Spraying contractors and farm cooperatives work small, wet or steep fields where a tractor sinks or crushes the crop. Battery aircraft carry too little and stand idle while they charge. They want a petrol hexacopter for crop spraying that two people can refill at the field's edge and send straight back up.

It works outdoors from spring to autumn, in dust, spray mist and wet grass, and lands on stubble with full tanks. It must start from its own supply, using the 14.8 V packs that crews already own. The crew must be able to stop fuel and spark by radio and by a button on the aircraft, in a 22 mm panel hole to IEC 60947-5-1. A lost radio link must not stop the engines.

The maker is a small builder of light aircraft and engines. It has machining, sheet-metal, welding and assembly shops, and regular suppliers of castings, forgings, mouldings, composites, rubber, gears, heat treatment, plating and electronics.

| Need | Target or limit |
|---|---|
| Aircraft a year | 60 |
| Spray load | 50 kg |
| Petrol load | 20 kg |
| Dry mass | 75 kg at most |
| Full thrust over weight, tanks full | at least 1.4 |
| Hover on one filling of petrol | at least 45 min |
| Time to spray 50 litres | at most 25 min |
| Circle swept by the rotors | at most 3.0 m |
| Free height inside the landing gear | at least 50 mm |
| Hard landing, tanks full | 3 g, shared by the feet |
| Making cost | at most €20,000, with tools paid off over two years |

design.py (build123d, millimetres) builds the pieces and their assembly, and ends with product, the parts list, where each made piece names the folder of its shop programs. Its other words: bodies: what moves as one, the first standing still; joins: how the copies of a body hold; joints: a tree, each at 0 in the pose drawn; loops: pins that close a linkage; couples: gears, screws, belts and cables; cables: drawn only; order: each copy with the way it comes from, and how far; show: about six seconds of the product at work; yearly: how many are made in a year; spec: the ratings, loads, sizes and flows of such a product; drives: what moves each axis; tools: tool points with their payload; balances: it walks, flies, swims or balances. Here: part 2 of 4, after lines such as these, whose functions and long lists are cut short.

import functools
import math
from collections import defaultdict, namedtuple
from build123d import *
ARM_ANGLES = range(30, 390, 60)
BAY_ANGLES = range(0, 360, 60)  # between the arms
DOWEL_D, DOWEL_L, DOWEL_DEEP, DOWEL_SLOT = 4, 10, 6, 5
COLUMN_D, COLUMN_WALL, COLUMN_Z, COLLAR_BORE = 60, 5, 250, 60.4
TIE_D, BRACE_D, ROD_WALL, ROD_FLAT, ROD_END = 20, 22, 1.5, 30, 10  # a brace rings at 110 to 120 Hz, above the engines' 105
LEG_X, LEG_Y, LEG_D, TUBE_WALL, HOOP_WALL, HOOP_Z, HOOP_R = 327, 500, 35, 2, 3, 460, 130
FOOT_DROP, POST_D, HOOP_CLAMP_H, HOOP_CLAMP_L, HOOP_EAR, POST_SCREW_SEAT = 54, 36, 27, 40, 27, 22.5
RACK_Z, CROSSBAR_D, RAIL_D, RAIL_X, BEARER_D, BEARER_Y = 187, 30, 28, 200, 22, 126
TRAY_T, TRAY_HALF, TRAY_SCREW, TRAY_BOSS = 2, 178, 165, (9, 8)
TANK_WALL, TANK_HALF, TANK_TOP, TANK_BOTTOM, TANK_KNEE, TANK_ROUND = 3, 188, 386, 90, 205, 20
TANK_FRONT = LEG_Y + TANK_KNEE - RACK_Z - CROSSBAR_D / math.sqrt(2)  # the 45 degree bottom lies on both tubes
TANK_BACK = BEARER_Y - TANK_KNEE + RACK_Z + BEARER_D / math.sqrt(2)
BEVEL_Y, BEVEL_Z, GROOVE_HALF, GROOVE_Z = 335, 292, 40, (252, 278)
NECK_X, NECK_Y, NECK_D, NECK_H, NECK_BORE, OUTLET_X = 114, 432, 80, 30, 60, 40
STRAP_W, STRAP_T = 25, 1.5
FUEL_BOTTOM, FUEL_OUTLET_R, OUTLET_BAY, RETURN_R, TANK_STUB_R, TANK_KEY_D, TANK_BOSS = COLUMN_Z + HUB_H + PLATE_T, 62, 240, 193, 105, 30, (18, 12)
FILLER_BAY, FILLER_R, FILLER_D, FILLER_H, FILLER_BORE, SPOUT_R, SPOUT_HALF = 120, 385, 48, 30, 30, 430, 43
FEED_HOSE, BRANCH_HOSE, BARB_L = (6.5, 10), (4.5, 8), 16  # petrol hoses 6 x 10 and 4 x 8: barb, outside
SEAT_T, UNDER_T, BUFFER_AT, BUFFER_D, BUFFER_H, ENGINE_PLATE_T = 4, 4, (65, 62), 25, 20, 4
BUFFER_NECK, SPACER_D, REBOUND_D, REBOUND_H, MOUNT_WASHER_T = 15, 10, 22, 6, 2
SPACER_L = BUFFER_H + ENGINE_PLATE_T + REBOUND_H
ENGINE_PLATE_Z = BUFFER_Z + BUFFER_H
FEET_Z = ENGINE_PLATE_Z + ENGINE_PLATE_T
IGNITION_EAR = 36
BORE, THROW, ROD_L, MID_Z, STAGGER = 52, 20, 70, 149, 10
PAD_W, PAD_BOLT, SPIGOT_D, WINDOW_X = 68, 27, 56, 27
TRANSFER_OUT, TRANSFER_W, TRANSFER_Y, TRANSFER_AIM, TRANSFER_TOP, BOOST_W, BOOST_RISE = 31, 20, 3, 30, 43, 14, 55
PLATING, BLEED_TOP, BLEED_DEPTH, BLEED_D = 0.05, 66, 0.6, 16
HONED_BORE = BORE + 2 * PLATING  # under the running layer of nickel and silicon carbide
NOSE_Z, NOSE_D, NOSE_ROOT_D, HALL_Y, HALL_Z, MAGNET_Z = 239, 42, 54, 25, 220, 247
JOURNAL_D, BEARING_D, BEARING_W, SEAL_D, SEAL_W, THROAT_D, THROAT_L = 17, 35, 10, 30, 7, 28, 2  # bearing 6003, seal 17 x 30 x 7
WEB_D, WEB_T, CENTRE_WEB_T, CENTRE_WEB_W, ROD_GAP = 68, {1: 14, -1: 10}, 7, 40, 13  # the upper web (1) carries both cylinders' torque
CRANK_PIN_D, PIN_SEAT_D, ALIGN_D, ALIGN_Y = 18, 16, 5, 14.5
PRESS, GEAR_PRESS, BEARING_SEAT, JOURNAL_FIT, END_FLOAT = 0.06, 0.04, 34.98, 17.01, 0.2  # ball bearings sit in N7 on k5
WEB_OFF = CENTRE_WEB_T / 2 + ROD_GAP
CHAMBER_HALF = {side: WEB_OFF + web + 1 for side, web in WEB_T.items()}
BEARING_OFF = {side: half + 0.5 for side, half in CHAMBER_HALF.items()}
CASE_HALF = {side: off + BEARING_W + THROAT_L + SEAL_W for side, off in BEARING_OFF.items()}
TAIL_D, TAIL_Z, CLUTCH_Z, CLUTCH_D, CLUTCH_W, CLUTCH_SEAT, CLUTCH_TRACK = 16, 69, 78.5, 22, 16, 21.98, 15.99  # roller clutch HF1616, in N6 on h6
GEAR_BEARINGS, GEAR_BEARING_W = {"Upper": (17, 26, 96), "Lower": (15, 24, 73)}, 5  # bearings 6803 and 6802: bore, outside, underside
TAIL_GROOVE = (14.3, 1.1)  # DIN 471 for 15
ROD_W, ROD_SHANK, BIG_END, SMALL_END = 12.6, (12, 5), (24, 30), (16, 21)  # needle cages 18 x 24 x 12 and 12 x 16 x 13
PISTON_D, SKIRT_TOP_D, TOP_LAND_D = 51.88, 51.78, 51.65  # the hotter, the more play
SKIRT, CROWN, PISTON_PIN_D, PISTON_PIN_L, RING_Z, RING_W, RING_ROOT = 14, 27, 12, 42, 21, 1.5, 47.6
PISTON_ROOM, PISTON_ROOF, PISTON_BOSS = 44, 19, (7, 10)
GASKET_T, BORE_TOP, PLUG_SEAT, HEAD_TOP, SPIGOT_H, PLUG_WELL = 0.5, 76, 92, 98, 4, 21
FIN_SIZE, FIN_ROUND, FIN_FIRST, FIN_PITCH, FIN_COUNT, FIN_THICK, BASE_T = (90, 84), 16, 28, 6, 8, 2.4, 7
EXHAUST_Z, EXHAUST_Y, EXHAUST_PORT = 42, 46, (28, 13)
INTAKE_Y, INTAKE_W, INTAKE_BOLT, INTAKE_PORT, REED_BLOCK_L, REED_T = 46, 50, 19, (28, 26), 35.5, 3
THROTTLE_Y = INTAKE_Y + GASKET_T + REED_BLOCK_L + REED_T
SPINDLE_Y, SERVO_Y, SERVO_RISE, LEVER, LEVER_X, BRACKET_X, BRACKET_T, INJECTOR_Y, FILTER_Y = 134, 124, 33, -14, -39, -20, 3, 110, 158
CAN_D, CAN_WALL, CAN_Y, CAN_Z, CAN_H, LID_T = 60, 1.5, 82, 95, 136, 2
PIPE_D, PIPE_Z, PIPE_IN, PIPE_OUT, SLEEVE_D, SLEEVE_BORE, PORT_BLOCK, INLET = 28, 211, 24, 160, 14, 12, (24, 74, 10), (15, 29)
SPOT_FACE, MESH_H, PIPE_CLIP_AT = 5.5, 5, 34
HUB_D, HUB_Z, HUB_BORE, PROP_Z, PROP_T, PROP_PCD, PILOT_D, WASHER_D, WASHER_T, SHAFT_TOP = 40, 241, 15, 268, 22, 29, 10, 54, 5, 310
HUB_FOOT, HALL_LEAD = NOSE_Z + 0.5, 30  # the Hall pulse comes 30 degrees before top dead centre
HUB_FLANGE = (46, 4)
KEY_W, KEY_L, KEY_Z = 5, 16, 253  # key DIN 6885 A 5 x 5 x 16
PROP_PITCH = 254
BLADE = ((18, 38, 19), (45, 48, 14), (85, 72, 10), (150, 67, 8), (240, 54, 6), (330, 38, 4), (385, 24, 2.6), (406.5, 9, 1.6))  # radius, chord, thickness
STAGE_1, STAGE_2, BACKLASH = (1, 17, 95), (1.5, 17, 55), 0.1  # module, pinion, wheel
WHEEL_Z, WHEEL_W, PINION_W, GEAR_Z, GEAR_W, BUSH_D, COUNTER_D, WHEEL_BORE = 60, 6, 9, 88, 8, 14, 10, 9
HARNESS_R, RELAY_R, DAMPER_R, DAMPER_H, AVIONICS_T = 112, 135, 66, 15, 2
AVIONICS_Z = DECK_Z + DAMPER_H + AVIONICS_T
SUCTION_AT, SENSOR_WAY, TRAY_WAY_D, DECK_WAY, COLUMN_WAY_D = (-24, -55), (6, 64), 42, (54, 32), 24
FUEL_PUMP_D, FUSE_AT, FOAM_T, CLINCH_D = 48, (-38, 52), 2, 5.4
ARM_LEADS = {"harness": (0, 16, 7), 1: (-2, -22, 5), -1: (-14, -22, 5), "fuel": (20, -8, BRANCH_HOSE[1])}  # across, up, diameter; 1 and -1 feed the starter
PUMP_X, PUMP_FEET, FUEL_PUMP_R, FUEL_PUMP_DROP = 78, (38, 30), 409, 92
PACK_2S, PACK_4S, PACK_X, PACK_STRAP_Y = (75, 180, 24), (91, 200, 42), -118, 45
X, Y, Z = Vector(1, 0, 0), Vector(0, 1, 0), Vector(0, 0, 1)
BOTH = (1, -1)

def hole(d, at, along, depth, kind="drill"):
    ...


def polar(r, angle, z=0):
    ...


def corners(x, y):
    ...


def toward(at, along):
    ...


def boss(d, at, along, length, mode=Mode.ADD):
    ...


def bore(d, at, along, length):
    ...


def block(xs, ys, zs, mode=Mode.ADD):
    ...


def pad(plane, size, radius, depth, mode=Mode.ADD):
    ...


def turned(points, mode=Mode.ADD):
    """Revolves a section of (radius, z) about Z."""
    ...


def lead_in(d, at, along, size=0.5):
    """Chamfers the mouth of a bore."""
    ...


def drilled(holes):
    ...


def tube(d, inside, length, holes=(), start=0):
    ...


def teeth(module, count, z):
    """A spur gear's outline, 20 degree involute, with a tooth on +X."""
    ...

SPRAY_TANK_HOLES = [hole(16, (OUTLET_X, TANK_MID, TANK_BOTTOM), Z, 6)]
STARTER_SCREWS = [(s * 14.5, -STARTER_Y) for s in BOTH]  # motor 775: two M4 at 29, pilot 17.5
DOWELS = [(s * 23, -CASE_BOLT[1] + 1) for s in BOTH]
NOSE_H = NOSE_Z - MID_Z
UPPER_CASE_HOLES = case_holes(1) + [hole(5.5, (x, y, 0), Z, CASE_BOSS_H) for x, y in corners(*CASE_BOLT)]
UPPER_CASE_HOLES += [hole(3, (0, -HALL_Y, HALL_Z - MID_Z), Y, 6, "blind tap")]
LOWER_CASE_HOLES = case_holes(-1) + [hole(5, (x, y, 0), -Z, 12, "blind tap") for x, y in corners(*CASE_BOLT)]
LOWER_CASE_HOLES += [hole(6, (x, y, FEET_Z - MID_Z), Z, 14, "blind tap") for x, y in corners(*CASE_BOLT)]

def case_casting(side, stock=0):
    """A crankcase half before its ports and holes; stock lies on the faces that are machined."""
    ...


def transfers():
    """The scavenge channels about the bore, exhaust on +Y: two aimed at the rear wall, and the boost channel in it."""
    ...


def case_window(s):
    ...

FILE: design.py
def crankcase(side, holes):
    seal = CASE_HALF[side] - SEAL_W
    with BuildPart() as case:
        add(case_casting(side))
        bore(BEARING_SEAT, (0, 0, 0), side * Z, BEARING_OFF[side] + BEARING_W)
        lead_in(BEARING_D, side * CHAMBER_HALF[side] * Z, side * Z)
        bore(SEAL_D, side * seal * Z, side * Z, NOSE_H)
        if side > 0:
            turned([(0, NOSE_H), (BEARING_D / 2 + 0.5, NOSE_H), (BEARING_SEAT / 2, NOSE_H - 0.5), (BEARING_SEAT / 2, NOSE_H - BEARING_W), (0, NOSE_H - BEARING_W)], Mode.SUBTRACT)
        lead_in(SEAL_D, (NOSE_H - BEARING_W if side > 0 else -CASE_HALF[side]) * Z, -side * Z, 0.3)
        for s in BOTH:
            bore(SPIGOT_D + 0.2, case_window(s).origin, s * X, 20)
            extrude(case_window(s) * transfers(), 20, dir=s * X, mode=Mode.SUBTRACT)
        pad(Plane((0, 28, 0), x_dir=X, z_dir=Y), INTAKE_PORT, 6, 20, Mode.SUBTRACT)
        drilled(holes)
    return case.part


def dowel_slot():
    """The first dowel locates the upper half; the second only clocks it, in a slot that points at the first."""
    with BuildSketch() as slot:
        with Locations(DOWELS[1]):
            SlotOverall(DOWEL_SLOT, DOWEL_D)
    return slot.sketch


def make_upper_crankcase():
    with BuildPart() as case:
        add(crankcase(1, UPPER_CASE_HOLES))
        extrude(dowel_slot(), DOWEL_DEEP, mode=Mode.SUBTRACT)
    return case.part


def make_lower_crankcase():
    return crankcase(-1, LOWER_CASE_HOLES)


# ---------------------------------------------------------------- cylinder: the bore along Z, the exhaust on +Y
CYLINDER_HOLES = [hole(5.5, (x, y, 0), Z, BASE_T) for x, y in corners(PAD_BOLT, PAD_BOLT)]
CYLINDER_HOLES += [hole(9, (x, y, HEAD_TOP), -Z, HEAD_TOP - FIN_FIRST + 1) for x, y in corners(PAD_BOLT, PAD_BOLT)]  # the key's way
CYLINDER_HOLES += [hole(5, (s * PAD_BOLT, EXHAUST_Y, EXHAUST_Z), -Y, 11, "blind tap") for s in BOTH]
CYLINDER_HOLES += [hole(10, (0, 0, PLUG_SEAT), -Z, 10, "tap")]  # spark plug M10 x 1


@functools.cache
def cylinder_outside(stock=0):
    head = FIN_FIRST + FIN_COUNT * FIN_PITCH
    with BuildPart() as crown:
        with BuildSketch(Plane.XY.offset(head)):
            RectangleRounded(FIN_SIZE[0] - 2, FIN_SIZE[1] - 2, FIN_ROUND)
        extrude(amount=HEAD_TOP - head, taper=8)
        fillet(crown.edges().group_by(Axis.Z)[-1], 9)
        with Locations(*[(0, k * 7, head + 4) for k in range(-5, 6)]):
            Box(FIN_SIZE[0], 4, HEAD_TOP, align=(Align.CENTER, Align.CENTER, Align.MIN), mode=Mode.SUBTRACT)
        for s in BOTH:
            block((-FIN_SIZE[0], FIN_SIZE[0]), (s * 35, s * FIN_SIZE[1]), (head + 4, HEAD_TOP), Mode.SUBTRACT)
    with BuildPart() as barrel:
        pad(Plane.XY.offset(-stock), (PAD_W, PAD_W), 7, BASE_T + stock)
        turned([(0, -SPIGOT_H), (SPIGOT_D / 2 + stock, -SPIGOT_H), (SPIGOT_D / 2 + stock, 0), (BORE / 2 + 4, 0), (BORE / 2 + 4, head + 5), (15, PLUG_SEAT + 1), (0, PLUG_SEAT + 1)])
        pad(Plane.XY, (PAD_W, TRANSFER_W + 7), 7, TRANSFER_TOP + 4)
        pad(Plane((0, -PAD_W / 4, 0)), (BOOST_W + 7, PAD_W / 2), 7, TRANSFER_TOP - 2)
        for k in range(FIN_COUNT):
            less = max(3 - k, 0) * 2
            pad(Plane.XY.offset(FIN_FIRST + k * FIN_PITCH), (FIN_SIZE[0] - less, FIN_SIZE[1] - less), FIN_ROUND - less / 2, FIN_THICK)
        for half, back in ((EXHAUST_PORT[0] / 2 + 4, 22), (PAD_W / 2, 28)):
            block((-half, half), (back, EXHAUST_Y + stock), (FIN_FIRST, FIN_FIRST + 4 * FIN_PITCH + FIN_THICK))
        add(crown.part)
    return barrel.part


def cylinder_room(stock=0, start=-SPIGOT_H):
    r = HONED_BORE / 2 - stock
    with BuildPart() as room:
        extrude(Plane.XY.offset(start) * transfers(), TRANSFER_TOP - start, dir=Z)
        roof = Plane((0, -BORE / 2, TRANSFER_TOP)).rotated((BOOST_RISE, 0, 0))  # the boost channel blows up the rear wall
        split(bisect_by=roof, keep=Keep.BOTTOM)
        turned([(0, start), (r, start), (r, BORE_TOP), (22, BORE_TOP), (16, BORE_TOP + 7), (0, BORE_TOP + 7)])
    return room.part


def make_cylinder():
    with BuildPart() as cylinder:
        add(cylinder_outside())
        add(cylinder_room(), mode=Mode.SUBTRACT)
        lead_in(HONED_BORE, -SPIGOT_H * Z, Z, 0.8)  # leads the ring in
        # The starting groove, 3 mm2, bleeds a slow stroke to the exhaust: 6.6 N m to turn over, of the starter's 11.8.
        bore(BLEED_D, (0, (HONED_BORE - BLEED_D) / 2 + BLEED_DEPTH, BLEED_TOP), -Z, BLEED_TOP - EXHAUST_Z)
        pad(Plane((0, 18, EXHAUST_Z), x_dir=X, z_dir=Y), EXHAUST_PORT, 5.5, EXHAUST_Y, Mode.SUBTRACT)
        bore(PLUG_WELL, (0, 0, PLUG_SEAT), Z, 10)
        drilled(CYLINDER_HOLES)
    return cylinder.part


def make_base_gasket():
    channels = transfers()
    with BuildPart() as gasket:
        with BuildSketch():
            RectangleRounded(PAD_W, PAD_W, 7)
            Circle(SPIGOT_D / 2 + 0.3, mode=Mode.SUBTRACT)
            add(channels, mode=Mode.SUBTRACT)
            with Locations(*corners(PAD_BOLT, PAD_BOLT)):
                Circle(2.75, mode=Mode.SUBTRACT)
        extrude(amount=GASKET_T)
    return gasket.part


# ---------------------------------------------------------------- crank train: z = 0 is the middle of the centre web
def web_holes(side):
    """The crank pin's seat, and the hole for the bar that keeps the three webs in line under the press."""
    return [hole(d, (x, y, side * WEB_OFF), side * Z, WEB_T[side], "ream") for d, x, y in ((PIN_SEAT_D, -side * THROW, 0), (ALIGN_D, 0, ALIGN_Y))]


TAIL_END_D, TAIL_CLIP_Z = GEAR_BEARINGS["Lower"][0], GEAR_BEARINGS["Lower"][2]
TRACK_Z = (TAIL_CLIP_Z + GEAR_BEARING_W, GEAR_BEARINGS["Upper"][2])


def journal_section(side, stock=0):
    """(radius, z) of the upper (1) or lower (-1) crank half; stock is left for grinding. Cones lead the seals onto the journals."""
    r, back, shoulder = JOURNAL_FIT / 2 + stock, WEB_OFF + WEB_T[side], BEARING_OFF[side] - END_FLOAT * (side < 0)
    web = [(0, WEB_OFF), (WEB_D / 2, WEB_OFF), (WEB_D / 2, back), (11, back), (11, shoulder), (r, shoulder)]
    if side > 0:
        seat, foot, end, top = (HUB_BORE + PRESS) / 2 + stock, HUB_FOOT - MID_Z, PROP_Z - MID_Z, SHAFT_TOP - MID_Z
        return web + [(r, foot - 2.5 * (0.35 + stock)), (r - 0.35 - stock, foot), (seat, foot), (seat, end - 0.5 - stock), (seat - 0.5 - stock, end),
                      (PILOT_D / 2, end), (PILOT_D / 2, top - 1), (PILOT_D / 2 - 1, top), (0, top)]
    track, tail, groove = CLUTCH_TRACK / 2 + stock, TAIL_END_D / 2 + stock, TAIL_GROOVE[0] / 2
    step, cone, clip, end = (MID_Z - z for z in (*TRACK_Z, TAIL_CLIP_Z, TAIL_Z))
    points = web + [(r, cone - 2.5 * stock), (track, cone + 1.3 - 2.5 * stock), (track, step - 0.5 - stock), (tail, step - stock),
                    (tail, clip), (groove, clip), (groove, clip + TAIL_GROOVE[1]), (tail, clip + TAIL_GROOVE[1]), (tail, end - 0.5 - stock), (tail - 0.5 - stock, end), (0, end)]
    return [(x, -z) for x, z in points]


def crank_half(side):
    turned(journal_section(side))
    drilled(web_holes(side))
    lead_in(*web_holes(side)[0][:3], 0.3)


def make_upper_crank():
    with BuildPart() as crank:
        crank_half(1)
        with BuildSketch(Plane((HUB_BORE / 2 - 3, 0, KEY_Z - MID_Z), x_dir=Z, z_dir=X)):
            SlotOverall(KEY_L, KEY_W)
        extrude(amount=KEY_W, mode=Mode.SUBTRACT)
    return crank.part


def make_lower_crank():
    with BuildPart() as crank:
        crank_half(-1)
    return crank.part


CENTRE_WEB_HOLES = [hole(ALIGN_D, (0, ALIGN_Y, CENTRE_WEB_T / 2), -Z, CENTRE_WEB_T, "ream")]


def make_centre_web():
    """In one piece with both crank pins; the outer webs are pressed on up to the pins' shoulders."""
    with BuildPart() as web:
        with BuildSketch():
            SlotOverall(WEB_D, CENTRE_WEB_W)
        extrude(amount=CENTRE_WEB_T / 2, both=True)
        for side in BOTH:
            boss(CRANK_PIN_D, -side * THROW * X, side * Z, WEB_OFF)
            boss(PIN_SEAT_D + PRESS, -side * THROW * X, side * Z, WEB_OFF + WEB_T[side])
        ends = web.edges().sort_by(Axis.Z)
        chamfer([ends[0], ends[-1]], 0.3)
        drilled(CENTRE_WEB_HOLES)
    return web.part


ROD_EYES = ((0, BIG_END), (ROD_L, SMALL_END))
CONROD_HOLES = [hole(eye[0], (x, 0, ROD_W / 2), -Z, ROD_W, "ream") for x, eye in ROD_EYES]
OIL_HOLES = [hole(3, x * X + polar(eye[1] / 2 + 1, s * a), -polar(1, s * a), 6) for (x, eye), a in zip(ROD_EYES, (90, 45)) for s in BOTH]


def make_connecting_rod():
    with BuildPart() as rod:
        with BuildSketch() as outline:
            Circle(BIG_END[1] / 2)
            with Locations((ROD_L, 0)):
                Circle(SMALL_END[1] / 2)
            Rectangle(ROD_L, ROD_SHANK[0], align=(Align.MIN, Align.CENTER))
            fillet([v for v in outline.vertices() if abs(abs(v.Y) - ROD_SHANK[0] / 2) < 0.01], 8)
        extrude(amount=ROD_SHANK[1] / 2, both=True)
        for x, eye in ROD_EYES:
            boss(eye[1], (x, 0, -ROD_W / 2), Z, ROD_W)
        drilled(CONROD_HOLES + OIL_HOLES)
    return rod.part


PISTON_SECTION = [(0, -SKIRT), (PISTON_D / 2, -SKIRT), (PISTON_D / 2, 0), (SKIRT_TOP_D / 2, RING_Z), (RING_ROOT / 2, RING_Z), (RING_ROOT / 2, RING_Z + RING_W),
                  (TOP_LAND_D / 2, RING_Z + RING_W), (TOP_LAND_D / 2, CROWN - 0.5), (TOP_LAND_D / 2 - 0.5, CROWN), (0, CROWN)]
PISTON_HOLES = [hole(PISTON_PIN_D, (BORE / 2, 0, 0), -X, BORE, "ream")]
CLIP_GROOVE, CLIP_X = (12.5, 1.1), PISTON_PIN_L / 2 + 0.15  # DIN 472 for 12
PEG_D, PEG_L, PEG_TURN = 2, 4, 40  # the peg, captive under the ring's ends, keeps their gap on the land between boost and transfer channel
PEG_HOLE = hole(PEG_D, polar(BORE / 2, PEG_TURN - 90, RING_Z + RING_W / 2), polar(1, PEG_TURN + 90), PEG_L + 1.1, "blind drill")


def piston_pocket():
    with BuildSketch(Plane.XY.offset(-SKIRT)) as pocket:
        Circle(PISTON_ROOM / 2)
        with Locations(*[(s * (PISTON_BOSS[0] + 15), 0) for s in BOTH]):
            RectangleRounded(30, 2 * PISTON_BOSS[1], 3, mode=Mode.SUBTRACT)
        offset(amount=-4.5)
        offset(amount=4.5)
    return pocket.sketch


def make_piston():
    with BuildPart() as piston:
        turned(PISTON_SECTION)
        extrude(piston_pocket(), SKIRT + PISTON_ROOF, mode=Mode.SUBTRACT)
        drilled([*PISTON_HOLES, PEG_HOLE])
        for s in BOTH:
            bore(CLIP_GROOVE[0], (s * CLIP_X, 0, 0), s * X, CLIP_GROOVE[1])
    return piston.part


PROP_BOLTS = [polar(PROP_PCD / 2, a) for a in ARM_ANGLES]
# The hub is shrunk and keyed on up to the journal's shoulder, clear of the nose bearing; the nut clamps the propeller on the shaft's own step.
HUB_SECTION = [(HUB_BORE / 2 + 0.3, HUB_FOOT), (11, HUB_FOOT), (11, HUB_Z), (HUB_D / 2, HUB_Z), (HUB_D / 2, PROP_Z - HUB_FLANGE[1]),
               (HUB_FLANGE[0] / 2, PROP_Z - HUB_FLANGE[1]), (HUB_FLANGE[0] / 2, PROP_Z - 0.5), (HUB_FLANGE[0] / 2 - 0.5, PROP_Z), (HUB_BORE / 2, PROP_Z), (HUB_BORE / 2, HUB_FOOT + 0.3)]
MAGNET_SEATS = {hand: hand * HALL_LEAD - 90 for hand in BOTH}  # one for each way of turning
HUB_HOLES = [hole(5, p + PROP_Z * Z, -Z, 15, "blind tap") for p in PROP_BOLTS]
HUB_HOLES += [hole(6.1, polar(HUB_D / 2, a, MAGNET_Z), -polar(1, a), 3.3, "blind drill") for a in MAGNET_SEATS.values()]
KEYWAY_TO = HUB_BORE / 2 + 2.3


def make_propeller_hub():
    with BuildPart() as hub:
        turned(HUB_SECTION)
        block((0, KEYWAY_TO), (-KEY_W / 2, KEY_W / 2), (NOSE_Z, PROP_Z), Mode.SUBTRACT)
        drilled(HUB_HOLES)
    return hub.part


WASHER_SECTION = [(5.1, 0), (WASHER_D / 2, 0), (WASHER_D / 2, WASHER_T - 3), (WASHER_D / 2 - 6, WASHER_T), (5.1, WASHER_T)]
WASHER_HOLES = [hole(5.5, p + WASHER_T * Z, -Z, WASHER_T) for p in PROP_BOLTS]


def make_propeller_washer():
    with BuildPart() as washer:
        turned(WASHER_SECTION)
        drilled(WASHER_HOLES)
    return washer.part


# ---------------------------------------------------------------- starter gears
PINION_BORE = 4.975  # on the motor's 5 mm shaft


def make_starter_pinion():
    with BuildPart() as pinion:
        extrude(teeth(*STAGE_1[:2], 0), PINION_W, dir=Z)
        bore(PINION_BORE, (0, 0, 0), Z, PINION_W)
    return pinion.part


WHEEL_HUB = (18, ENGINE_PLATE_Z - WHEEL_Z - 1.2)
WHEEL_HOLES = [hole(24, polar(30.5, a, WHEEL_W), -Z, WHEEL_W) for a in BAY_ANGLES]  # a key reaches the engine's foot screws through them
WHEEL_RECESS = (87, 3)


def make_starter_wheel():
    with BuildPart() as wheel:
        extrude(teeth(STAGE_1[0], STAGE_1[2], 0), WHEEL_W, dir=Z)
        bore(WHEEL_RECESS[0], (0, 0, 0), Z, WHEEL_RECESS[1])
        boss(WHEEL_HUB[0], (0, 0, 0), Z, WHEEL_HUB[1])
        bore(WHEEL_BORE, (0, 0, 0), Z, WHEEL_HUB[1])
        drilled(WHEEL_HOLES)
    return wheel.part


COUNTER_SEAT = (WHEEL_BORE + GEAR_PRESS) / 2
COUNTER_SECTION = [(0, WHEEL_Z), (COUNTER_SEAT - 0.4, WHEEL_Z), (COUNTER_SEAT, WHEEL_Z + 1), (COUNTER_SEAT, WHEEL_Z + WHEEL_HUB[1]),
                   (COUNTER_D / 2 - 0.035, WHEEL_Z + WHEEL_HUB[1]), (COUNTER_D / 2 - 0.035, GEAR_Z - 1), (0, GEAR_Z - 1)]


def make_countershaft():
    with BuildPart() as shaft:
        extrude(teeth(*STAGE_2[:2], GEAR_Z - 1), GEAR_W + 2, dir=Z)
        turned(COUNTER_SECTION)
    return shaft.part


BUSH_SECTION = [(COUNTER_D / 2, ENGINE_PLATE_Z - 1), (BUSH_D / 2 - 0.3, ENGINE_PLATE_Z - 1), ((BUSH_D + PRESS) / 2, ENGINE_PLATE_Z), ((BUSH_D + PRESS) / 2, FEET_Z),
                (10, FEET_Z), (10, GEAR_Z - 1.2), (COUNTER_D / 2, GEAR_Z - 1.2)]


def make_countershaft_bush():
    with BuildPart() as bush:
        turned(BUSH_SECTION)
    return bush.part


CRANK_GEAR_HUB, GEAR_HUB_Z, GEAR_RECESS = 32, (TRACK_Z[0] - GEAR_BEARING_W, TRACK_Z[1] + GEAR_BEARING_W), (71, 4)
CRANK_GEAR_HOLES = [hole(17, polar(26, a, GEAR_Z + GEAR_W), -Z, GEAR_W) for a in BAY_ANGLES]
GEAR_SEATS = [(CLUTCH_SEAT, *TRACK_Z)] + [(d - 0.01, z, z + GEAR_BEARING_W) for _, d, z in GEAR_BEARINGS.values()]  # diameter, from, to


def make_crank_gear():
    """Runs on a ball bearing each side of the roller clutch, which so carries torque alone."""
    with BuildPart() as gear:
        extrude(teeth(STAGE_2[0], STAGE_2[2], GEAR_Z), GEAR_W, dir=Z)
        bore(GEAR_RECESS[0], (0, 0, GEAR_Z + GEAR_W), -Z, GEAR_RECESS[1])
        boss(CRANK_GEAR_HUB, (0, 0, GEAR_HUB_Z[0]), Z, GEAR_HUB_Z[1] - GEAR_HUB_Z[0])
        for d, low, high in GEAR_SEATS:
            bore(d, (0, 0, low), Z, high - low)
        for d, _, high in GEAR_SEATS[:2]:
            lead_in(d, high * Z, -Z, 0.3)
        lead_in(GEAR_SEATS[2][0], GEAR_HUB_Z[0] * Z, Z, 0.3)
        drilled(CRANK_GEAR_HOLES)
    return gear.part


# ---------------------------------------------------------------- intake and silencers
REED_BLOCK_HOLES = [hole(4.5, (x, y, REED_BLOCK_L), -Z, REED_BLOCK_L) for x, y in corners(INTAKE_BOLT, INTAKE_BOLT)]


def intake_flange(thick):
    with BuildPart() as spacer:
        pad(Plane.XY, (INTAKE_W, INTAKE_W), 6, thick)
        pad(Plane.XY, INTAKE_PORT, 6.5, thick, Mode.SUBTRACT)
        drilled(REED_BLOCK_HOLES)
    return spacer.part


def make_reed_block():
    with BuildPart() as spacer:
        add(intake_flange(REED_BLOCK_L))
        for a in range(0, 360, 90):  # flutes between the screws
            bore(32, polar(INTAKE_W / 2 + 9, a), Z, REED_BLOCK_L)
    return spacer.part


def make_intake_gasket():
    return intake_flange(GASKET_T)


SERVO_SCREWS = [(SERVO_Y + y, SERVO_RISE + z) for y, z in corners(24.75, 5)]  # standard servo: holes 49.5 x 10
BRACKET_SCREWS = [(101, 0), (110, 0)]
SERVO_BRACKET_HOLES = [hole(3, (y, z, BRACKET_T), -Z, BRACKET_T, "tap") for y, z in SERVO_SCREWS]


def make_servo_bracket():
    with BuildPart() as bracket:
        with BuildSketch():
            with Locations((SERVO_Y, 19.5)):
                RectangleRounded(58, 57, 4)
            with Locations((SERVO_Y, SERVO_RISE)):
                Rectangle(41, 20.6, mode=Mode.SUBTRACT)
            with Locations((SPINDLE_Y, 0)):
                Circle(4, mode=Mode.SUBTRACT)
                Rectangle(8, 12, align=(Align.CENTER, Align.MAX), mode=Mode.SUBTRACT)
            with Locations(*BRACKET_SCREWS):
                Circle(2.25, mode=Mode.SUBTRACT)
        extrude(amount=BRACKET_T)
        drilled(SERVO_BRACKET_HOLES)
    return bracket.part


LINK_T = 2
LINK_HOLES = [hole(4, (0, y, LINK_T), -Z, LINK_T, "ream") for y in (0, SERVO_RISE)]


def make_throttle_link():
    with BuildPart() as link:
        with BuildSketch():
            SlotCenterPoint((0, SERVO_RISE / 2), (0, 0), 9)
        extrude(amount=LINK_T)
        drilled(LINK_HOLES)
    return link.part


def can_holes(port_z):
    return [hole(SLEEVE_D, (0, CAN_D / 2, port_z - CAN_Z + s * PAD_BOLT), -Y, CAN_D) for s in BOTH]


def can(port_z):
    with BuildPart() as shell:
        add(tube(CAN_D, CAN_D - 2 * CAN_WALL, CAN_H, can_holes(port_z)))
        bore(PIPE_D, (0, CAN_D / 2, PIPE_Z - CAN_Z), -Y, 8)
        pad(Plane((0, -CAN_D / 2, port_z - CAN_Z), x_dir=X, z_dir=Y), INLET, 6.5, 6, Mode.SUBTRACT)
    return shell.part


def make_low_port_can():
    return can(MID_Z - STAGGER)


def make_high_port_can():
    return can(MID_Z + STAGGER)


def make_can_lid():
    return tube(CAN_D, 0, LID_T)


def make_tail_pipe():
    return tube(PIPE_D, PIPE_D - 2 * CAN_WALL, PIPE_OUT - PIPE_IN)


SLEEVE_L = CAN_Y + CAN_D / 2 + 1 - EXHAUST_Y


def make_bolt_sleeve():
    """The key's way through the can; the short screw bears on the port flange."""
    return tube(SLEEVE_D, SLEEVE_BORE, SLEEVE_L - SPOT_FACE, start=SPOT_FACE)


PORT_BLOCK_HOLES = [hole(5.5, (0, s * PAD_BOLT, SPOT_FACE), -Z, SPOT_FACE) for s in BOTH]


def port_block_section():
    with BuildSketch(Plane.XZ) as section:
        with Locations((0, GASKET_T)):
            Rectangle(PORT_BLOCK[0], PORT_BLOCK[2], align=(Align.CENTER, Align.MIN))
        with Locations((0, CAN_Y - EXHAUST_Y)):
            Circle(CAN_D / 2, mode=Mode.SUBTRACT)
    return section.sketch


def make_port_flange():
    with BuildPart() as flange:
        extrude(port_block_section(), PORT_BLOCK[1] / 2, both=True)
        pad(Plane.XY, INLET, 6.5, PORT_BLOCK[2], Mode.SUBTRACT)
        for h in PORT_BLOCK_HOLES:
            bore(SLEEVE_D + 0.2, h.at, Z, PORT_BLOCK[2])
        drilled(PORT_BLOCK_HOLES)
    return flange.part


def make_exhaust_gasket():
    with BuildPart() as gasket:
        pad(Plane.XY, PORT_BLOCK[:2], 3, GASKET_T)
        pad(Plane.XY, INLET, 6.5, GASKET_T, Mode.SUBTRACT)
        drilled(PORT_BLOCK_HOLES)
    return gasket.part


# ---------------------------------------------------------------- bought parts, to their sizes
def screw(d, length, button=False):
    head, high, key = ({4: 7.6, 5: 9.5, 6: 10.5, 8: 14}[d], 0.55 * d, 0.62 * d) if button else ({3: 5.5, 4: 7, 5: 8.5, 6: 10, 8: 13}[d], d, 0.8 * d)
    crown = [(head / 2, 0.15 * high), (0.43 * head, 0.5 * high), (0.24 * head, high)] if button else [(head / 2, 0.9 * high), (head / 2 - 0.1 * d, high)]
    with BuildPart() as bolt:
        turned([(0, -length), (d / 2, -length), (d / 2, 0), (head / 2, 0), *crown, (0, high)])
        with BuildSketch(Plane.XY.offset(high)):
            RegularPolygon(key / 2, 6, major_radius=False)
        extrude(amount=-0.55 * high, mode=Mode.SUBTRACT)
    return bolt.part


SEMS_T = 1.2


def make_silencer_screw():
    with BuildPart() as sems:
        add(screw(5, 16))
        boss(11, (0, 0, 0), -Z, SEMS_T)  # conical spring washer DIN 6796, 1.55 high when free
    return sems.part


def nut(d, flats, high, collar=0):
    with BuildPart() as piece:
        with BuildSketch():
            RegularPolygon(flats / 2, 6, major_radius=False)
        extrude(amount=high)
        if collar:
            boss(flats - 0.6, (0, 0, high), Z, collar)
        bore(d, (0, 0, 0), Z, high + collar)
    return piece.part


def make_lock_nut_m4():
    return nut(4, 7, 3.2, 1.8)


def make_lock_nut_m5():
    return nut(5, 8, 4.7, 1.5)


def make_shaft_nut():
    return nut(PILOT_D, 16, 8.4, 3)


def make_clinch_nut():
    with BuildPart() as clinch:
        turned([(2, -0.9), (CLINCH_D / 2, -0.9), (CLINCH_D / 2, 0), (3.95, 0), (3.95, 2), (2, 2)])
    return clinch.part


def inner_ring(inside, outside, wide):
    return tube(round(inside + 0.32 * (outside - inside), 1), inside, wide)


def outer_ring(inside, outside, wide):
    lip, rim = round(inside + 0.32 * (outside - inside), 1) / 2 + 0.05, round(outside - 0.28 * (outside - inside), 1) / 2
    with BuildPart() as ring:
        turned([(rim, 0), (outside / 2, 0), (outside / 2, wide), (rim, wide), (rim, wide - 0.3), (lip, wide - 0.3), (lip, 0.3), (rim, 0.3)])
    return ring.part


def make_bearing_inner_ring():
    return inner_ring(JOURNAL_D, BEARING_D, BEARING_W)


def make_bearing_outer_ring():
    return outer_ring(JOURNAL_D, BEARING_D, BEARING_W)


def make_shaft_seal():
    r = JOURNAL_D / 2
    with BuildPart() as seal:
        turned([(r + 1.5, 0), (SEAL_D / 2 + 0.12, 0), (SEAL_D / 2 + 0.12, SEAL_W), (13.3, SEAL_W), (13.3, 2), (r + 2.3, 2), (r + 2.3, 6.5), (r + 1.5, 6.5), (r - 0.25, 5)])
    return seal.part


def needle_cage(pin, eye, wide):
    return tube(eye - 0.02, pin + 0.02, wide, start=-wide / 2)


def make_big_end_needles():
    return needle_cage(CRANK_PIN_D, BIG_END[0], 12)


def make_small_end_needles():
    return needle_cage(PISTON_PIN_D, SMALL_END[0], 13)


def make_roller_clutch():
    return tube(CLUTCH_D, TAIL_D + 0.02, CLUTCH_W)


def make_piston_pin():
    return tube(PISTON_PIN_D - 0.01, 8, PISTON_PIN_L, start=-PISTON_PIN_L / 2)


def open_ring(d, inside, thick, gap):
    with BuildPart() as ring:
        add(tube(d, inside, thick))
        block((-gap / 2, gap / 2), (-d, 0), (0, thick), Mode.SUBTRACT)
    return ring.part


def make_piston_ring():
    with BuildPart() as ring:
        add(open_ring(BORE - 0.04, RING_ROOT + 0.2, RING_W - 0.04, 0.3))  # it springs out against the bore; drawn with an oil film
        block((-PEG_D / 2 - 0.15, PEG_D / 2 + 0.15), (1 - BORE / 2, 0), (0, RING_W), Mode.SUBTRACT)
    return ring.part


def make_ring_peg():
    return tube(PEG_D, 0, PEG_L)


def make_pin_clip():
    return open_ring(CLIP_GROOVE[0], 10, 1, 3)  # 13 across when free


def make_circlip():
    return open_ring(18.7, TAIL_GROOVE[0], 1, 2)


def make_dowel():
    return tube(DOWEL_D, 0, DOWEL_L)


def make_magnet():
    return tube(6, 0, 3)


def make_key():
    with BuildPart() as key:
        with BuildSketch():
            SlotOverall(KEY_L, KEY_W)
        extrude(amount=KEY_W)
    return key.part


def buffer(d, high, thread, depth):
    with BuildPart() as mount:
        turned([(0, 0), (d / 2, 0), (d / 2, 2), (d / 2 - 0.6, high / 2), (d / 2, high - 2), (d / 2, high), (0, high)])
        bore(thread, (0, 0, 0), Z, depth)
        bore(thread, (0, 0, high), -Z, depth)
    return mount.part


def make_engine_buffer():
    """Stands round a steel spacer; lift presses the engine plate up into the rebound ring and its washer."""
    with BuildPart() as mount:
        boss(BUFFER_NECK, (0, 0, 0), Z, BUFFER_H + ENGINE_PLATE_T)
        add(buffer(BUFFER_D, BUFFER_H, SPACER_D, 1))
        bore(SPACER_D, (0, 0, 0), Z, SPACER_L)
    return mount.part


def make_mount_spacer():
    return tube(SPACER_D, 6, SPACER_L)


def make_rebound_ring():
    return tube(REBOUND_D, SPACER_D, REBOUND_H + 0.8)  # squeezed by the washer


def make_mount_washer():
    return tube(REBOUND_D, 6.6, MOUNT_WASHER_T)


def make_tray_damper():
    return buffer(15, DAMPER_H, 4, 6.5)


def propeller(hand):
    """hand: 1 turns anticlockwise seen from above, -1 clockwise."""
    sections = []
    for r, chord, thick in BLADE:
        twist = math.degrees(math.atan(PROP_PITCH / (2 * math.pi * max(r, 85)))) * min((r - BLADE[0][0]) / 60, 1)
        lead = Vector(0, hand * math.cos(math.radians(twist)), math.sin(math.radians(twist)))
        middle, up = Vector(r, 0, PROP_T / 2) - lead * max(chord / 2 - 21, 0), hand * X.cross(lead)
        nose, tail = ([middle + lead * end * chord / 2 + up * s * blunt * thick for s in BOTH] for end, blunt in ((1, 0.16), (-1, 0.05)))
        skins = [Edge.make_three_point_arc(a, middle + up * s * thick / 2, b) for a, b, s in zip(nose, tail, BOTH)]
        sections.append(Face(Wire([skins[0], Edge.make_line(*tail), skins[1], Edge.make_line(*nose)])))
    blade = loft(sections, ruled=True)
    with BuildPart() as prop:
        boss(WASHER_D, (0, 0, 0), Z, PROP_T)
        with PolarLocations(0, 2):
            add(blade)
        bore(PILOT_D + 0.05, (0, 0, 0), Z, PROP_T)
        for p in PROP_BOLTS:
            bore(5.3, p, Z, PROP_T)
    return prop.part


def make_propeller_ccw():
    return propeller(1)


def make_propeller_cw():
    return propeller(-1)


def make_spark_plug():
    with BuildPart() as plug:
        turned([(0, -8.5), (5, -8.5), (5, 0), (4.5, 0), (4.5, 24), (0, 24)])
        with BuildSketch():
            RegularPolygon(7, 6, major_radius=False)
        extrude(amount=8)
    return plug.part


HEAD_SENSOR_T, HEAD_SENSOR_TAB = 0.8, (9.5, 8)


def make_head_sensor():
    y, high = HEAD_SENSOR_TAB
    with BuildPart() as sensor:
        add(tube(15, 10.2, HEAD_SENSOR_T))
        block((-2, 2), (6, y), (0, HEAD_SENSOR_T))
        block((-2, 2), (y - 0.7, y + 0.7), (0, high))
    return sensor.part


CAP_ELBOW = (24, 26)  # along the plug, and down to the lead


def make_plug_cap():
    with BuildPart() as cap:
        turned([(0, 8), (8.5, 8), (8.5, 14), (7.5, 15), (7.5, 31), (6, 33), (0, 33)])
        boss(12, (0, 0, CAP_ELBOW[0]), X, CAP_ELBOW[1] - 8)
        boss(10, (0, 0, CAP_ELBOW[0]), X, CAP_ELBOW[1])
        bore(9, (0, 0, 8), Z, 16)
    return cap.part


def make_exhaust_mesh():
    sprung = CAN_D - 2 * CAN_WALL + 0.5
    with BuildPart() as mesh:
        add(tube(sprung, sprung - 1, MESH_H))
        boss(sprung, (0, 0, 0), Z, 0.5)
        block((-1, 1), (-CAN_D, 0), (0, MESH_H), Mode.SUBTRACT)
        with GridLocations(9, 9, 4, 4):
            Box(8, 8, 2, mode=Mode.SUBTRACT)
    return mesh.part


def make_pipe_clip():
    r = PIPE_D / 2
    worm = toward((r + 4.3, 7, 4.5), Y) * screw(4, 6)
    with BuildPart() as clip:
        add(tube(PIPE_D + 1.4, PIPE_D, 9))
        block((r + 0.2, r + 8), (-7, 7), (0, 9))
        add(worm)
    return clip.part


def make_hall_sensor():
    with BuildPart() as sensor:
        block((-6, 6), (-HALL_Y - 3, -HALL_Y), (HALL_Z - 5, MAGNET_Z + 4))
        block((-6, 6), (-HALL_Y - 5, -HUB_D / 2 - 1), (HUB_Z, MAGNET_Z + 4))
        bore(3.2, (0, -HALL_Y, HALL_Z), -Y, 3)
    return sensor.part


def make_starter_motor():
    with BuildPart() as motor:
        turned([(0, -4), (8.75, -4), (8.75, 0), (21, 0), (21, 65), (19, 67), (8, 67), (8, 72), (0, 72)])
        bore(5.1, (0, 0, -4), Z, 72)
        bore(31, (0, 0, 9), Z, 50)
        for x, _ in STARTER_SCREWS:
            bore(4, (x, 0, 0), Z, 7)
            block((x - 0.5, x + 0.5), (-3, 3), (67, 75))
        with Locations((0, 0, 54)), PolarLocations(21, 4, 45):
            Box(6, 13, 5, mode=Mode.SUBTRACT)
    return motor.part


def make_starter_rotor():
    with BuildPart() as rotor:
        boss(5, (0, 0, WHEEL_Z - FEET_Z - 1.5), Z, 84)
        boss(30, (0, 0, 9.2), Z, 38)
        boss(12, (0, 0, 9.2), Z, 49.6)
    return rotor.part


def make_reed_valve():
    with BuildPart() as valve:
        pad(Plane.XY, (INTAKE_W, INTAKE_W), 6, REED_T)
        with BuildSketch(Plane.YZ):
            Polygon((-12, 0), (-1.5, -28), (1.5, -28), (12, 0), align=None)
        extrude(amount=10, both=True)
        block((-8, 8), (-10, 10), (-22, REED_T), Mode.SUBTRACT)
        for x, y in corners(INTAKE_BOLT, INTAKE_BOLT):
            bore(4.5, (x, y, 0), Z, REED_T)
    return valve.part


def make_throttle_body():
    with BuildPart() as body:
        pad(Plane((0, THROTTLE_Y, 0), x_dir=X, z_dir=Y), (INTAKE_W, INTAKE_W), 6, 5)
        boss(34, (0, THROTTLE_Y, 0), Y, FILTER_Y + 14 - THROTTLE_Y)
        boss(44, (0, FILTER_Y - 4, 0), Y, 4)
        block((BRACKET_X, -BRACKET_X), (96, 146), (-10, 10))
        block((-9, 9), (INJECTOR_Y - 10, INJECTOR_Y + 22), (-24, 0))
        boss(18, (-BRACKET_X, SPINDLE_Y, 0), X, 8)  # position sensor
        bore(10, (-BRACKET_X, SPINDLE_Y, 0), X, 3)
        bore(26, (0, THROTTLE_Y, 0), Y, 100)
        bore(6.1, (BRACKET_X, SPINDLE_Y, 0), X, -2 * BRACKET_X)
        bore(11, (0, INJECTOR_Y, -24), Z, 14)
        bore(4, (0, INJECTOR_Y + 16, -24), Z, 8)
        for y, z in BRACKET_SCREWS:
            bore(4, (BRACKET_X, y, z), X, 6)
        for x, z in corners(INTAKE_BOLT, INTAKE_BOLT):
            bore(4.5, (x, THROTTLE_Y, z), Y, 5)
    return body.part


def lever(z):
    with BuildSketch(Plane.YZ.offset(LEVER_X)) as arm:
        SlotCenterPoint((SPINDLE_Y + LEVER / 2, z), (SPINDLE_Y, z), 9)
    extrude(arm.sketch, 4)
    bore(3, (LEVER_X, SPINDLE_Y + LEVER, z), X, 4)


def make_throttle_butterfly():
    with BuildPart() as butterfly:
        boss(6, (LEVER_X, SPINDLE_Y, 0), X, -LEVER_X - BRACKET_X + 1)
        boss(9, (0.1 - BRACKET_X, SPINDLE_Y, 0), X, 2)
        with Locations(toward((0, SPINDLE_Y, 0), Y + Z)):
            Cylinder(12.8, 1)
        lever(0)
    return butterfly.part

def make_servo_case():
    ears = BRACKET_X - BRACKET_T
    with BuildPart() as servo:
        pad(Plane((ears - 10, SERVO_Y, SERVO_RISE), x_dir=Y, z_dir=X), (40.4, 20), 1, 36.7)
        pad(Plane((ears - 2.5, SERVO_Y, SERVO_RISE), x_dir=Y, z_dir=X), (54.5, 20), 1.6, 2.5)
        boss(13, (ears - 10, SPINDLE_Y, SERVO_RISE), -X, 1.6)
        bore(6, (ears - 12, SPINDLE_Y, SERVO_RISE), X, 10)
        for y, z in SERVO_SCREWS:
            bore(4.4, (ears, y, z), -X, 2.5)
    return servo.part


def make_servo_horn():
    with BuildPart() as horn:
        boss(5.9, (LEVER_X, SPINDLE_Y, SERVO_RISE), X, 13.9)
        lever(SERVO_RISE)
    return horn.part


def make_link_screw():
    with BuildPart() as pin:
        turned([(0, -4), (1.5, -4), (1.5, 0), (1.97, 0), (1.97, LINK_T + 0.2), (3.5, LINK_T + 0.2), (3.5, LINK_T + 2.5), (0, LINK_T + 2.5)])
        block((-0.4, 0.4), (-4, 4), (LINK_T + 1.5, LINK_T + 3), Mode.SUBTRACT)
    return pin.part


INJECTOR_TIP = -48 - BARB_L


def make_injector():
    with BuildPart() as injector:
        turned([(0, -14), (5.5, -14), (5.5, -24), (8, -24), (8, -46), (4, -48), (0, -48)])
        boss(BRANCH_HOSE[0], INJECTOR_TIP * Z, Z, BARB_L)
        block((-5, 5), (0, 21), (-27, -24))
        block((0, 18), (-5, 5), (-44, -34))
        bore(4.5, (0, 16, -27), Z, 3)
    return injector.part


def make_air_filter():
    with BuildPart() as foam:
        with Locations((0, 0, 24)):
            Sphere(33)
        split(bisect_by=Plane.XY.offset(12))
        bore(33, (0, 0, 0), Z, 34)
    return foam.part


def make_filter_collar():
    with BuildPart() as collar:
        turned([(17, 0), (21, 0), (21, 6), (28, 9), (28, 12), (17, 12)])
    return collar.part


def module(size, sockets=(), ears=()):
    """A cased unit on z = 0, with keyed sockets (y, width) on its -X end and ears for M4 screws."""
    with BuildPart() as case:
        pad(Plane.XY, size[:2], 3, size[2])
        chamfer(case.edges().group_by(Axis.Z)[-1], 1)
        for y, wide in sockets:
            block((-size[0] / 2 - 6, 0), (y - wide / 2, y + wide / 2), (size[2] / 2 - 3.5, size[2] / 2 + 3.5))
        for x, y in ears:
            with BuildSketch():
                SlotCenterPoint((x / 2, y / 2), (x, y), 12)
            extrude(amount=3)
            bore(4.5, (x, y, 0), Z, 3)
    return case.part


def make_ignition_box():
    return module((70, 52, 24), [(-14, 9), (0, 9), (14, 9)], [(0, s * IGNITION_EAR) for s in BOTH])


def make_starter_plug():
    with BuildPart() as plug:
        with BuildSketch():
            SlotOverall(20, 10, rotation=90)
            with Locations(*[(0, 5 * s) for s in BOTH]):
                Circle(ARM_LEADS[1][2] / 2, mode=Mode.SUBTRACT)
        extrude(amount=17, both=True)
    return plug.part


def make_stop_relay():
    return module((28, 28, 26), [(-7, 7), (7, 7)], [(22, 0)])


def make_relay():
    with BuildPart() as relay:
        add(make_stop_relay())
        block((-13, 13), (-12, -3), (26, 38))  # its fuse
    return relay.part


CONTROLLER, SIGNAL_R = (80, 50, 18), 36
SIGNAL_Z = AVIONICS_Z + CONTROLLER[2]


def make_flight_controller():
    return module(CONTROLLER, [(-14, 10), (0, 10), (14, 10)])


def make_signal_hub():
    with BuildPart() as hub:
        turned([(0, 0), (22, 0), (22, 4), (SIGNAL_R, 4), (SIGNAL_R, 17), (SIGNAL_R - 1, 18), (0, 18)])
    return hub.part


def make_radio_receiver():
    return module((44, 24, 14), [(0, 14)])


def make_satellite_receiver():
    with BuildPart() as receiver:
        turned([(0, 0), (14, 0), (14, 4), (3, 8), (3, 100), (30, 100), (30, 110), (22, 116), (0, 116)])
    return receiver.part


def make_voltage_regulator():
    return module((56, 36, 16), [(-12, 8), (0, 8), (12, 8)])


def make_avionics_regulator():
    return module((36, 24, 12), [(-6, 8), (6, 8)])


def make_pump_controller():
    with BuildPart() as controller:
        add(module((48, 38, 24), [(-9, 12), (9, 12)]))
        with Locations((0, 0, 24)), GridLocations(1, 6, 1, 5):
            Box(50, 3, 12, mode=Mode.SUBTRACT)
    return controller.part


def make_fuse_block():
    with BuildPart() as fuses:
        add(module((54, 80, 22), [(y, 12) for y in (-27, -9, 9, 27)]))
        with Locations((0, 0, 24)), GridLocations(1, 12, 1, 6):
            Box(19, 5, 8)
    return fuses.part


def make_height_sensor():
    with BuildPart() as sensor:
        add(module((22, 38, 20), [(0, 10)], [(0, s * 26) for s in BOTH]))
        for s in BOTH:
            bore(13, (0, s * 9, 18), Z, 2)
    return sensor.part


def make_control_battery():
    return module(PACK_2S, [(-24, 16)])


def make_main_battery():
    return module(PACK_4S, [(2, 9), (14, 9)])


def make_main_fuse():
    with BuildPart() as holder:
        add(module((24, 56, 30)))
        boss(11, (0, -34, 15), Y, 68)
    return holder.part


def foam_pad(pack):
    with BuildPart() as foam:
        pad(Plane.XY, pack[:2], 3, FOAM_T)
    return foam.part


def make_small_pad():
    return foam_pad(PACK_2S)


def make_large_pad():
    return foam_pad(PACK_4S)


PACK_2S_Z = 2 * FOAM_T + PACK_4S[2]


def make_long_strap():
    """Round both packs and through the tray, whose top is z = 0."""
    side = [(PACK_4S[0] / 2, -TRAY_T), (PACK_4S[0] / 2, PACK_2S_Z - FOAM_T), (PACK_2S[0] / 2, PACK_2S_Z + PACK_2S[2])]
    outline = side + [(-x, z) for x, z in side[::-1]]
    with BuildPart() as strap:
        with BuildSketch(Plane.XZ):
            Polygon(*outline, align=None)
            offset(amount=STRAP_T)
            Polygon(*outline, align=None, mode=Mode.SUBTRACT)
        extrude(amount=STRAP_W / 2, both=True)
    return strap.part


def band(circles, thick, wide):
    """A band drawn tight round circles (y, z, radius), listed anticlockwise."""
    with BuildPart() as loop:
        for grow, mode in ((thick, Mode.ADD), (0, Mode.SUBTRACT)):
            ways = []
            for (y0, z0, r0), (y1, z1, r1) in zip(circles, circles[1:] + circles[:1]):
                ways.append(math.degrees(math.atan2(z1 - z0, y1 - y0) - math.acos((r0 - r1) / math.hypot(y1 - y0, z1 - z0))))
            with BuildSketch(Plane.YZ):
                with BuildLine():
                    arcs = [CenterArc((y, z), r + grow, ways[k - 1], (ways[k] - ways[k - 1]) % 360) for k, (y, z, r) in enumerate(circles)]
                    for k, arc in enumerate(arcs):
                        Line(arcs[k - 1] @ 1, arc @ 0)
                make_face()
            extrude(amount=wide / 2, both=True, mode=mode)
    return loop.part


def make_tank_strap():
    r, sump = TANK_ROUND, TANK_KNEE - TANK_BOTTOM + TANK_ROUND * math.tan(math.pi / 8)
    rise = r * (GROOVE_Z[1] - GROOVE_Z[0]) / (TANK_FRONT - TANK_BACK)
    return band([(TANK_BACK + sump, TANK_BOTTOM + r, r), (TANK_FRONT - sump, TANK_BOTTOM + r, r), (LEG_Y, RACK_Z, CROSSBAR_D / 2),
                 (TANK_FRONT - r, GROOVE_Z[1] - r - rise, r), (TANK_BACK + r, GROOVE_Z[0] - r + rise, r), (BEARER_Y, RACK_Z, BEARER_D / 2)], STRAP_T, STRAP_W)


HOSE_D, HOSE_TEE_D, FEED_X = 12, 18, 18


def make_hose_tie():
    return band([(0, 0, TIE_D / 2), (0, -(TIE_D + HOSE_TEE_D) / 2, HOSE_D / 2 + 0.3)], 1, 4)


def make_brace_tie():
    return band([(0, 0, BRACE_D / 2), (FEED_X, 0, HOSE_D / 2 + 0.3)], 1, 4)


RAIL_LEADS = ((3.6, 17.2, 7), (0, 21.6, 4), (-3.6, 17.2, 7))  # across, up, diameter


def make_rail_tie():
    return band([(0, 0, RAIL_D / 2), *[(y, z, d / 2 + 0.2) for y, z, d in RAIL_LEADS]], 1, 4)


def make_tee_tie():
    return band([(0, 0, TIE_D / 2), (0, -(TIE_D + HOSE_TEE_D) / 2, HOSE_TEE_D / 2)], 1, 4)


def make_hose_tee():
    with BuildPart() as fitting:
        boss(HOSE_TEE_D, (-22, 0, 0), X, 44)
        boss(HOSE_TEE_D - 1, (0, 0, 0), Y, 22)
        for way in (X, -X, Y):  # release collars
            boss(HOSE_D + 2, 22 * way, way, 2)
            boss(HOSE_TEE_D - 1, 24 * way, way, 2)
        bore(9, (-26, 0, 0), X, 52)
        bore(8, (0, 0, 0), Y, 26)
    return fitting.part


def make_nozzle_body():
    with BuildPart() as body:
        pad(Plane.XY.offset(-11), (32, 18), 4, 11)
        turned([(0, -5), (10, -5), (10, -26), (15, -30), (15, -56), (8, -60), (8, -72), (0, -72)])
        boss(15, (0, 0, -17), -X, 44)
        with BuildSketch(Plane((-32, 0, -17), z_dir=-X)):
            RegularPolygon(8.5, 6, major_radius=False)
        extrude(amount=8)
        boss(24, (0, 0, -43), -X, 28)
        bore(8, (0, 0, -72), Z, 58)
        bore(7, (0, 0, -17), -X, 44)
        for s in BOTH:
            bore(4, (s * 10, 0, 0), -Z, 9)
    return body.part


def make_nozzle_tip():
    with BuildPart() as tip:
        turned([(8, -62), (13, -62), (13, -78), (6, -80), (4, -84), (0.8, -84), (0.8, -72), (8, -72)])
        for s in BOTH:
            block((-2, 2), (s * 12, s * 17), (-77, -63))
    return tip.part


def filler_neck(d, high, seat):  # spin-welded on, as the two-part mould gives no thread
    with BuildPart() as neck:
        turned([(seat / 2 - 2, -TANK_WALL), (seat / 2, -TANK_WALL), (seat / 2, 0), (d / 2 + 3, 0), (d / 2, 2.5), (d / 2, high),
                (d / 2 - 4, high), (d / 2 - 4, 6), (seat / 2 - 2, 3)])
    return neck.part


def make_tank_neck():
    return filler_neck(NECK_D, NECK_H, NECK_BORE)


def make_fuel_neck():
    return filler_neck(FILLER_D, FILLER_H, FILLER_BORE)


def screw_cap(d, high, vent=0):
    with BuildPart() as cap:
        turned([(d / 2, -high), (d / 2 + 4, -high), (d / 2 + 4, 2), (d / 2 + 1, 5), (0, 5), (0, 0), (d / 2, 0)])
        with Locations((0, 0, 1 - high / 2)), PolarLocations(d / 2 + 4, 12):
            Box(2, 3, high)
        if vent:
            bore(vent, (0, 0, 0), Z, 5)
    return cap.part


def make_tank_cap():
    return screw_cap(NECK_D, NECK_H - 3)


def make_vented_cap():
    return screw_cap(NECK_D, NECK_H - 3, 10)


def make_breather():
    with BuildPart() as breather:
        turned([(1, -6), (5, -6), (5, 0), (11, 0), (9, 3), (1, 3)])
    return breather.part


def make_fuel_cap():
    with BuildPart() as cap:
        add(screw_cap(FILLER_D, 18))
        boss(16, (0, 0, 0), -Z, 16)  # roll-over valve
        bore(1.5, (0, 0, 5), -Z, 21)
    return cap.part


def bush(d, wall, length, flange=2):
    """A rubber top hat for a hole d in the face z = 0."""
    with BuildPart() as hat:
        turned([(d / 2 - wall, -length), (d / 2 - 0.5, -length), (d / 2 + 0.2, 1 - length), (d / 2 + 0.2, 0), (d / 2 + flange, 0), (d / 2 + flange, 2), (d / 2 - wall, 2)])
    return hat.part


def make_tank_grommet():
    return bush(SPRAY_TANK_HOLES[0].d, 2, 5, 4)


OUTLET_RISE, OUTLET_REACH, STRAINER_L = 14, 26, 64


def make_tank_outlet():  # its cock is drawn open, in one piece with it
    seat = SPRAY_TANK_HOLES[0].d
    stem = seat - 3.4  # squeezes its grommet
    with BuildPart() as fitting:
        turned([(0, 5), (seat / 2 + 2, 5), (seat / 2 + 2, 2), (stem / 2, 2), (stem / 2, -5), (stem / 2 + 0.4, -5), (stem / 2 - 0.5, -8), (0, -8)])
        boss(18, (0, 0, 2), Z, 23)
        boss(16, (0, 0, OUTLET_RISE), X, OUTLET_REACH)
        pad(Plane((-6, 0, 25)), (30, 5), 2, 8)
        bore(8.2, (0, 0, -8), Z, 27)
        bore(8, (0, 0, OUTLET_RISE), X, OUTLET_REACH)
    return fitting.part


def make_line_strainer():
    with BuildPart() as strainer:
        turned([(8, -8), (12, -8), (12, STRAINER_L - 24), (9, STRAINER_L - 20), (9, STRAINER_L), (4.5, STRAINER_L), (4.5, STRAINER_L - 26), (9.5, STRAINER_L - 26),
                (9.5, 2), (4, 2), (4, 0), (8, 0)])
    return strainer.part


def make_tank_boss():
    r, high = TANK_BOSS[0] / 2, TANK_BOSS[1]
    with BuildPart() as socket:
        turned([(4, -TANK_WALL), (r, -TANK_WALL), (r, 0), (13, 0), (13, 3), (11, 3), (11, high), (6, high), (6, 0), (4, 0)])
    return socket.part


ELBOW_RISE, ELBOW_REACH, COCK_RUN = 11, 10 + BARB_L, 250


def make_fuel_elbow():
    with BuildPart() as elbow:
        add(nut(12, 17, 4))
        boss(12, (0, 0, -10), Z, 14)
        boss(15, (0, 0, 4), Z, 14)
        boss(FEED_HOSE[0], (0, 0, ELBOW_RISE), X, ELBOW_REACH)
        bore(7, (0, 0, -10), Z, 25)
        bore(5, (0, 0, ELBOW_RISE), X, ELBOW_REACH)
    return elbow.part


def make_fuel_cock():  # drawn open, in one piece with its lever
    with BuildPart() as cock:
        add(make_fuel_elbow())
        pad(Plane((8, 0, 18)), (28, 4), 1.5, 6)
    return cock.part


CLIP_BACK = 10


def hose_clip(barb, hose):
    """Behind the barb's tip, z = 0; the hose's end that it squeezes is drawn with it"""
    with BuildPart() as clip:
        add(tube(hose, barb, CLIP_BACK + 2, start=-CLIP_BACK - 2))
        add(tube(hose + 1.2, barb, 6, start=-CLIP_BACK))
        block((hose / 2, hose / 2 + 3), (-2, 2), (-CLIP_BACK, 6 - CLIP_BACK))
    return clip.part


def make_tray_grommet():
    return bush(TRAY_WAY_D, 1.5, 5)


def make_column_grommet():
    return bush(COLUMN_WAY_D, 1.2, 10)


def make_mouth_grommet():
    return bush(COLUMN_D - 2 * COLUMN_WALL, 1.5, 8)


def make_deck_grommet():
    with BuildPart() as grommet:
        for grow, z, high, mode in ((0.4, -5, 5, Mode.ADD), (4, 0, 2, Mode.ADD), (-3, -5, 7, Mode.SUBTRACT)):
            with BuildSketch(Plane.XY.offset(z)):
                SlotOverall(DECK_WAY[0] + grow, DECK_WAY[1] + grow, rotation=90)
            extrude(amount=high, mode=mode)
    return grommet.part


PUMP_PORT, FORK_L, FORK_HALF, METER_L = (46, SUCTION_AT[1], 32), 22, 9, 36


def make_flow_meter():
    with BuildPart() as meter:
        turned([(4, -8), (7, -8), (7, 0), (12, 0), (12, METER_L), (7, METER_L), (7, METER_L - 10), (4, METER_L - 10)])
        block((10, 18), (-7, 7), (6, 24))
    return meter.part


def make_pump_fork():
    with BuildPart() as fork:
        with BuildSketch():
            SlotCenterToCenter(2 * FORK_HALF, HOSE_TEE_D)
        extrude(amount=FORK_L)
        boss(14, (0, 0, 0), -Z, 8)
        bore(8, (0, 0, -8), Z, 12)
        block((-FORK_HALF, FORK_HALF), (-4.2, 4.2), (2, 10), Mode.SUBTRACT)
        for s in BOTH:
            bore(9, (s * FORK_HALF, 0, 2), Z, FORK_L)
    return fork.part


FUEL_PUMP_TIPS = (-80 - BARB_L, 70 + BARB_L)


def make_fuel_pump():
    with BuildPart() as pump:
        turned([(0, -40), (5, -40), (5, -50), (20, -50), (FUEL_PUMP_D / 2, -46), (FUEL_PUMP_D / 2, 66), (20, 70), (0, 70)])
        boss(FEED_HOSE[0], FUEL_PUMP_TIPS[1] * Z, -Z, BARB_L)
        block((-5, 5), (8, 16), (70, 78))
    return pump.part


def make_fuel_filter():
    with BuildPart() as strainer:
        turned([(0, -42), (5, -42), (5, -50), (16, -50), (16, -76), (4, -80), (0, -80)])
        boss(FEED_HOSE[0], FUEL_PUMP_TIPS[0] * Z, Z, BARB_L)
    return strainer.part


PUMP_CLAMP_H = FUEL_PUMP_DROP - FOOT_DROP


def make_pump_clamp():  # both halves, their lining and screws in one piece
    r = FUEL_PUMP_D / 2
    screws = [toward((0, s * (r + 8), -3), -Z) * screw(4, 8) for s in BOTH]
    with BuildPart() as clamp:
        boss(FUEL_PUMP_D + 6, (-10, 0, 0), X, 20)
        pad(Plane.XY.offset(-3), (20, FUEL_PUMP_D + 28), 4, 6)
        boss(16, (0, 0, 0), Z, PUMP_CLAMP_H)
        boss(8, (0, 0, PUMP_CLAMP_H), Z, 11)
        bore(FUEL_PUMP_D, (-10, 0, 0), X, 20)
        add(screws)
    return clamp.part


BRANCH_TIERS, SPIGOT_TIP, MAIN_SPIGOT = (10, 21, 32), 18 + BARB_L, (11, 28)


def make_fuel_distributor():
    with BuildPart() as distributor:
        add(module((36, 36, 40), ears=[(s * 28, 0) for s in BOTH]))
        boss(30, (0, 0, 40), Z, 26)
        for z in BRANCH_TIERS:
            boss(BRANCH_HOSE[0], (0, -SPIGOT_TIP, z), Y, 2 * SPIGOT_TIP)
        for s in BOTH:
            boss(FEED_HOSE[0], (0, s * MAIN_SPIGOT[0], MAIN_SPIGOT[1]), X, SPIGOT_TIP)
    return distributor.part
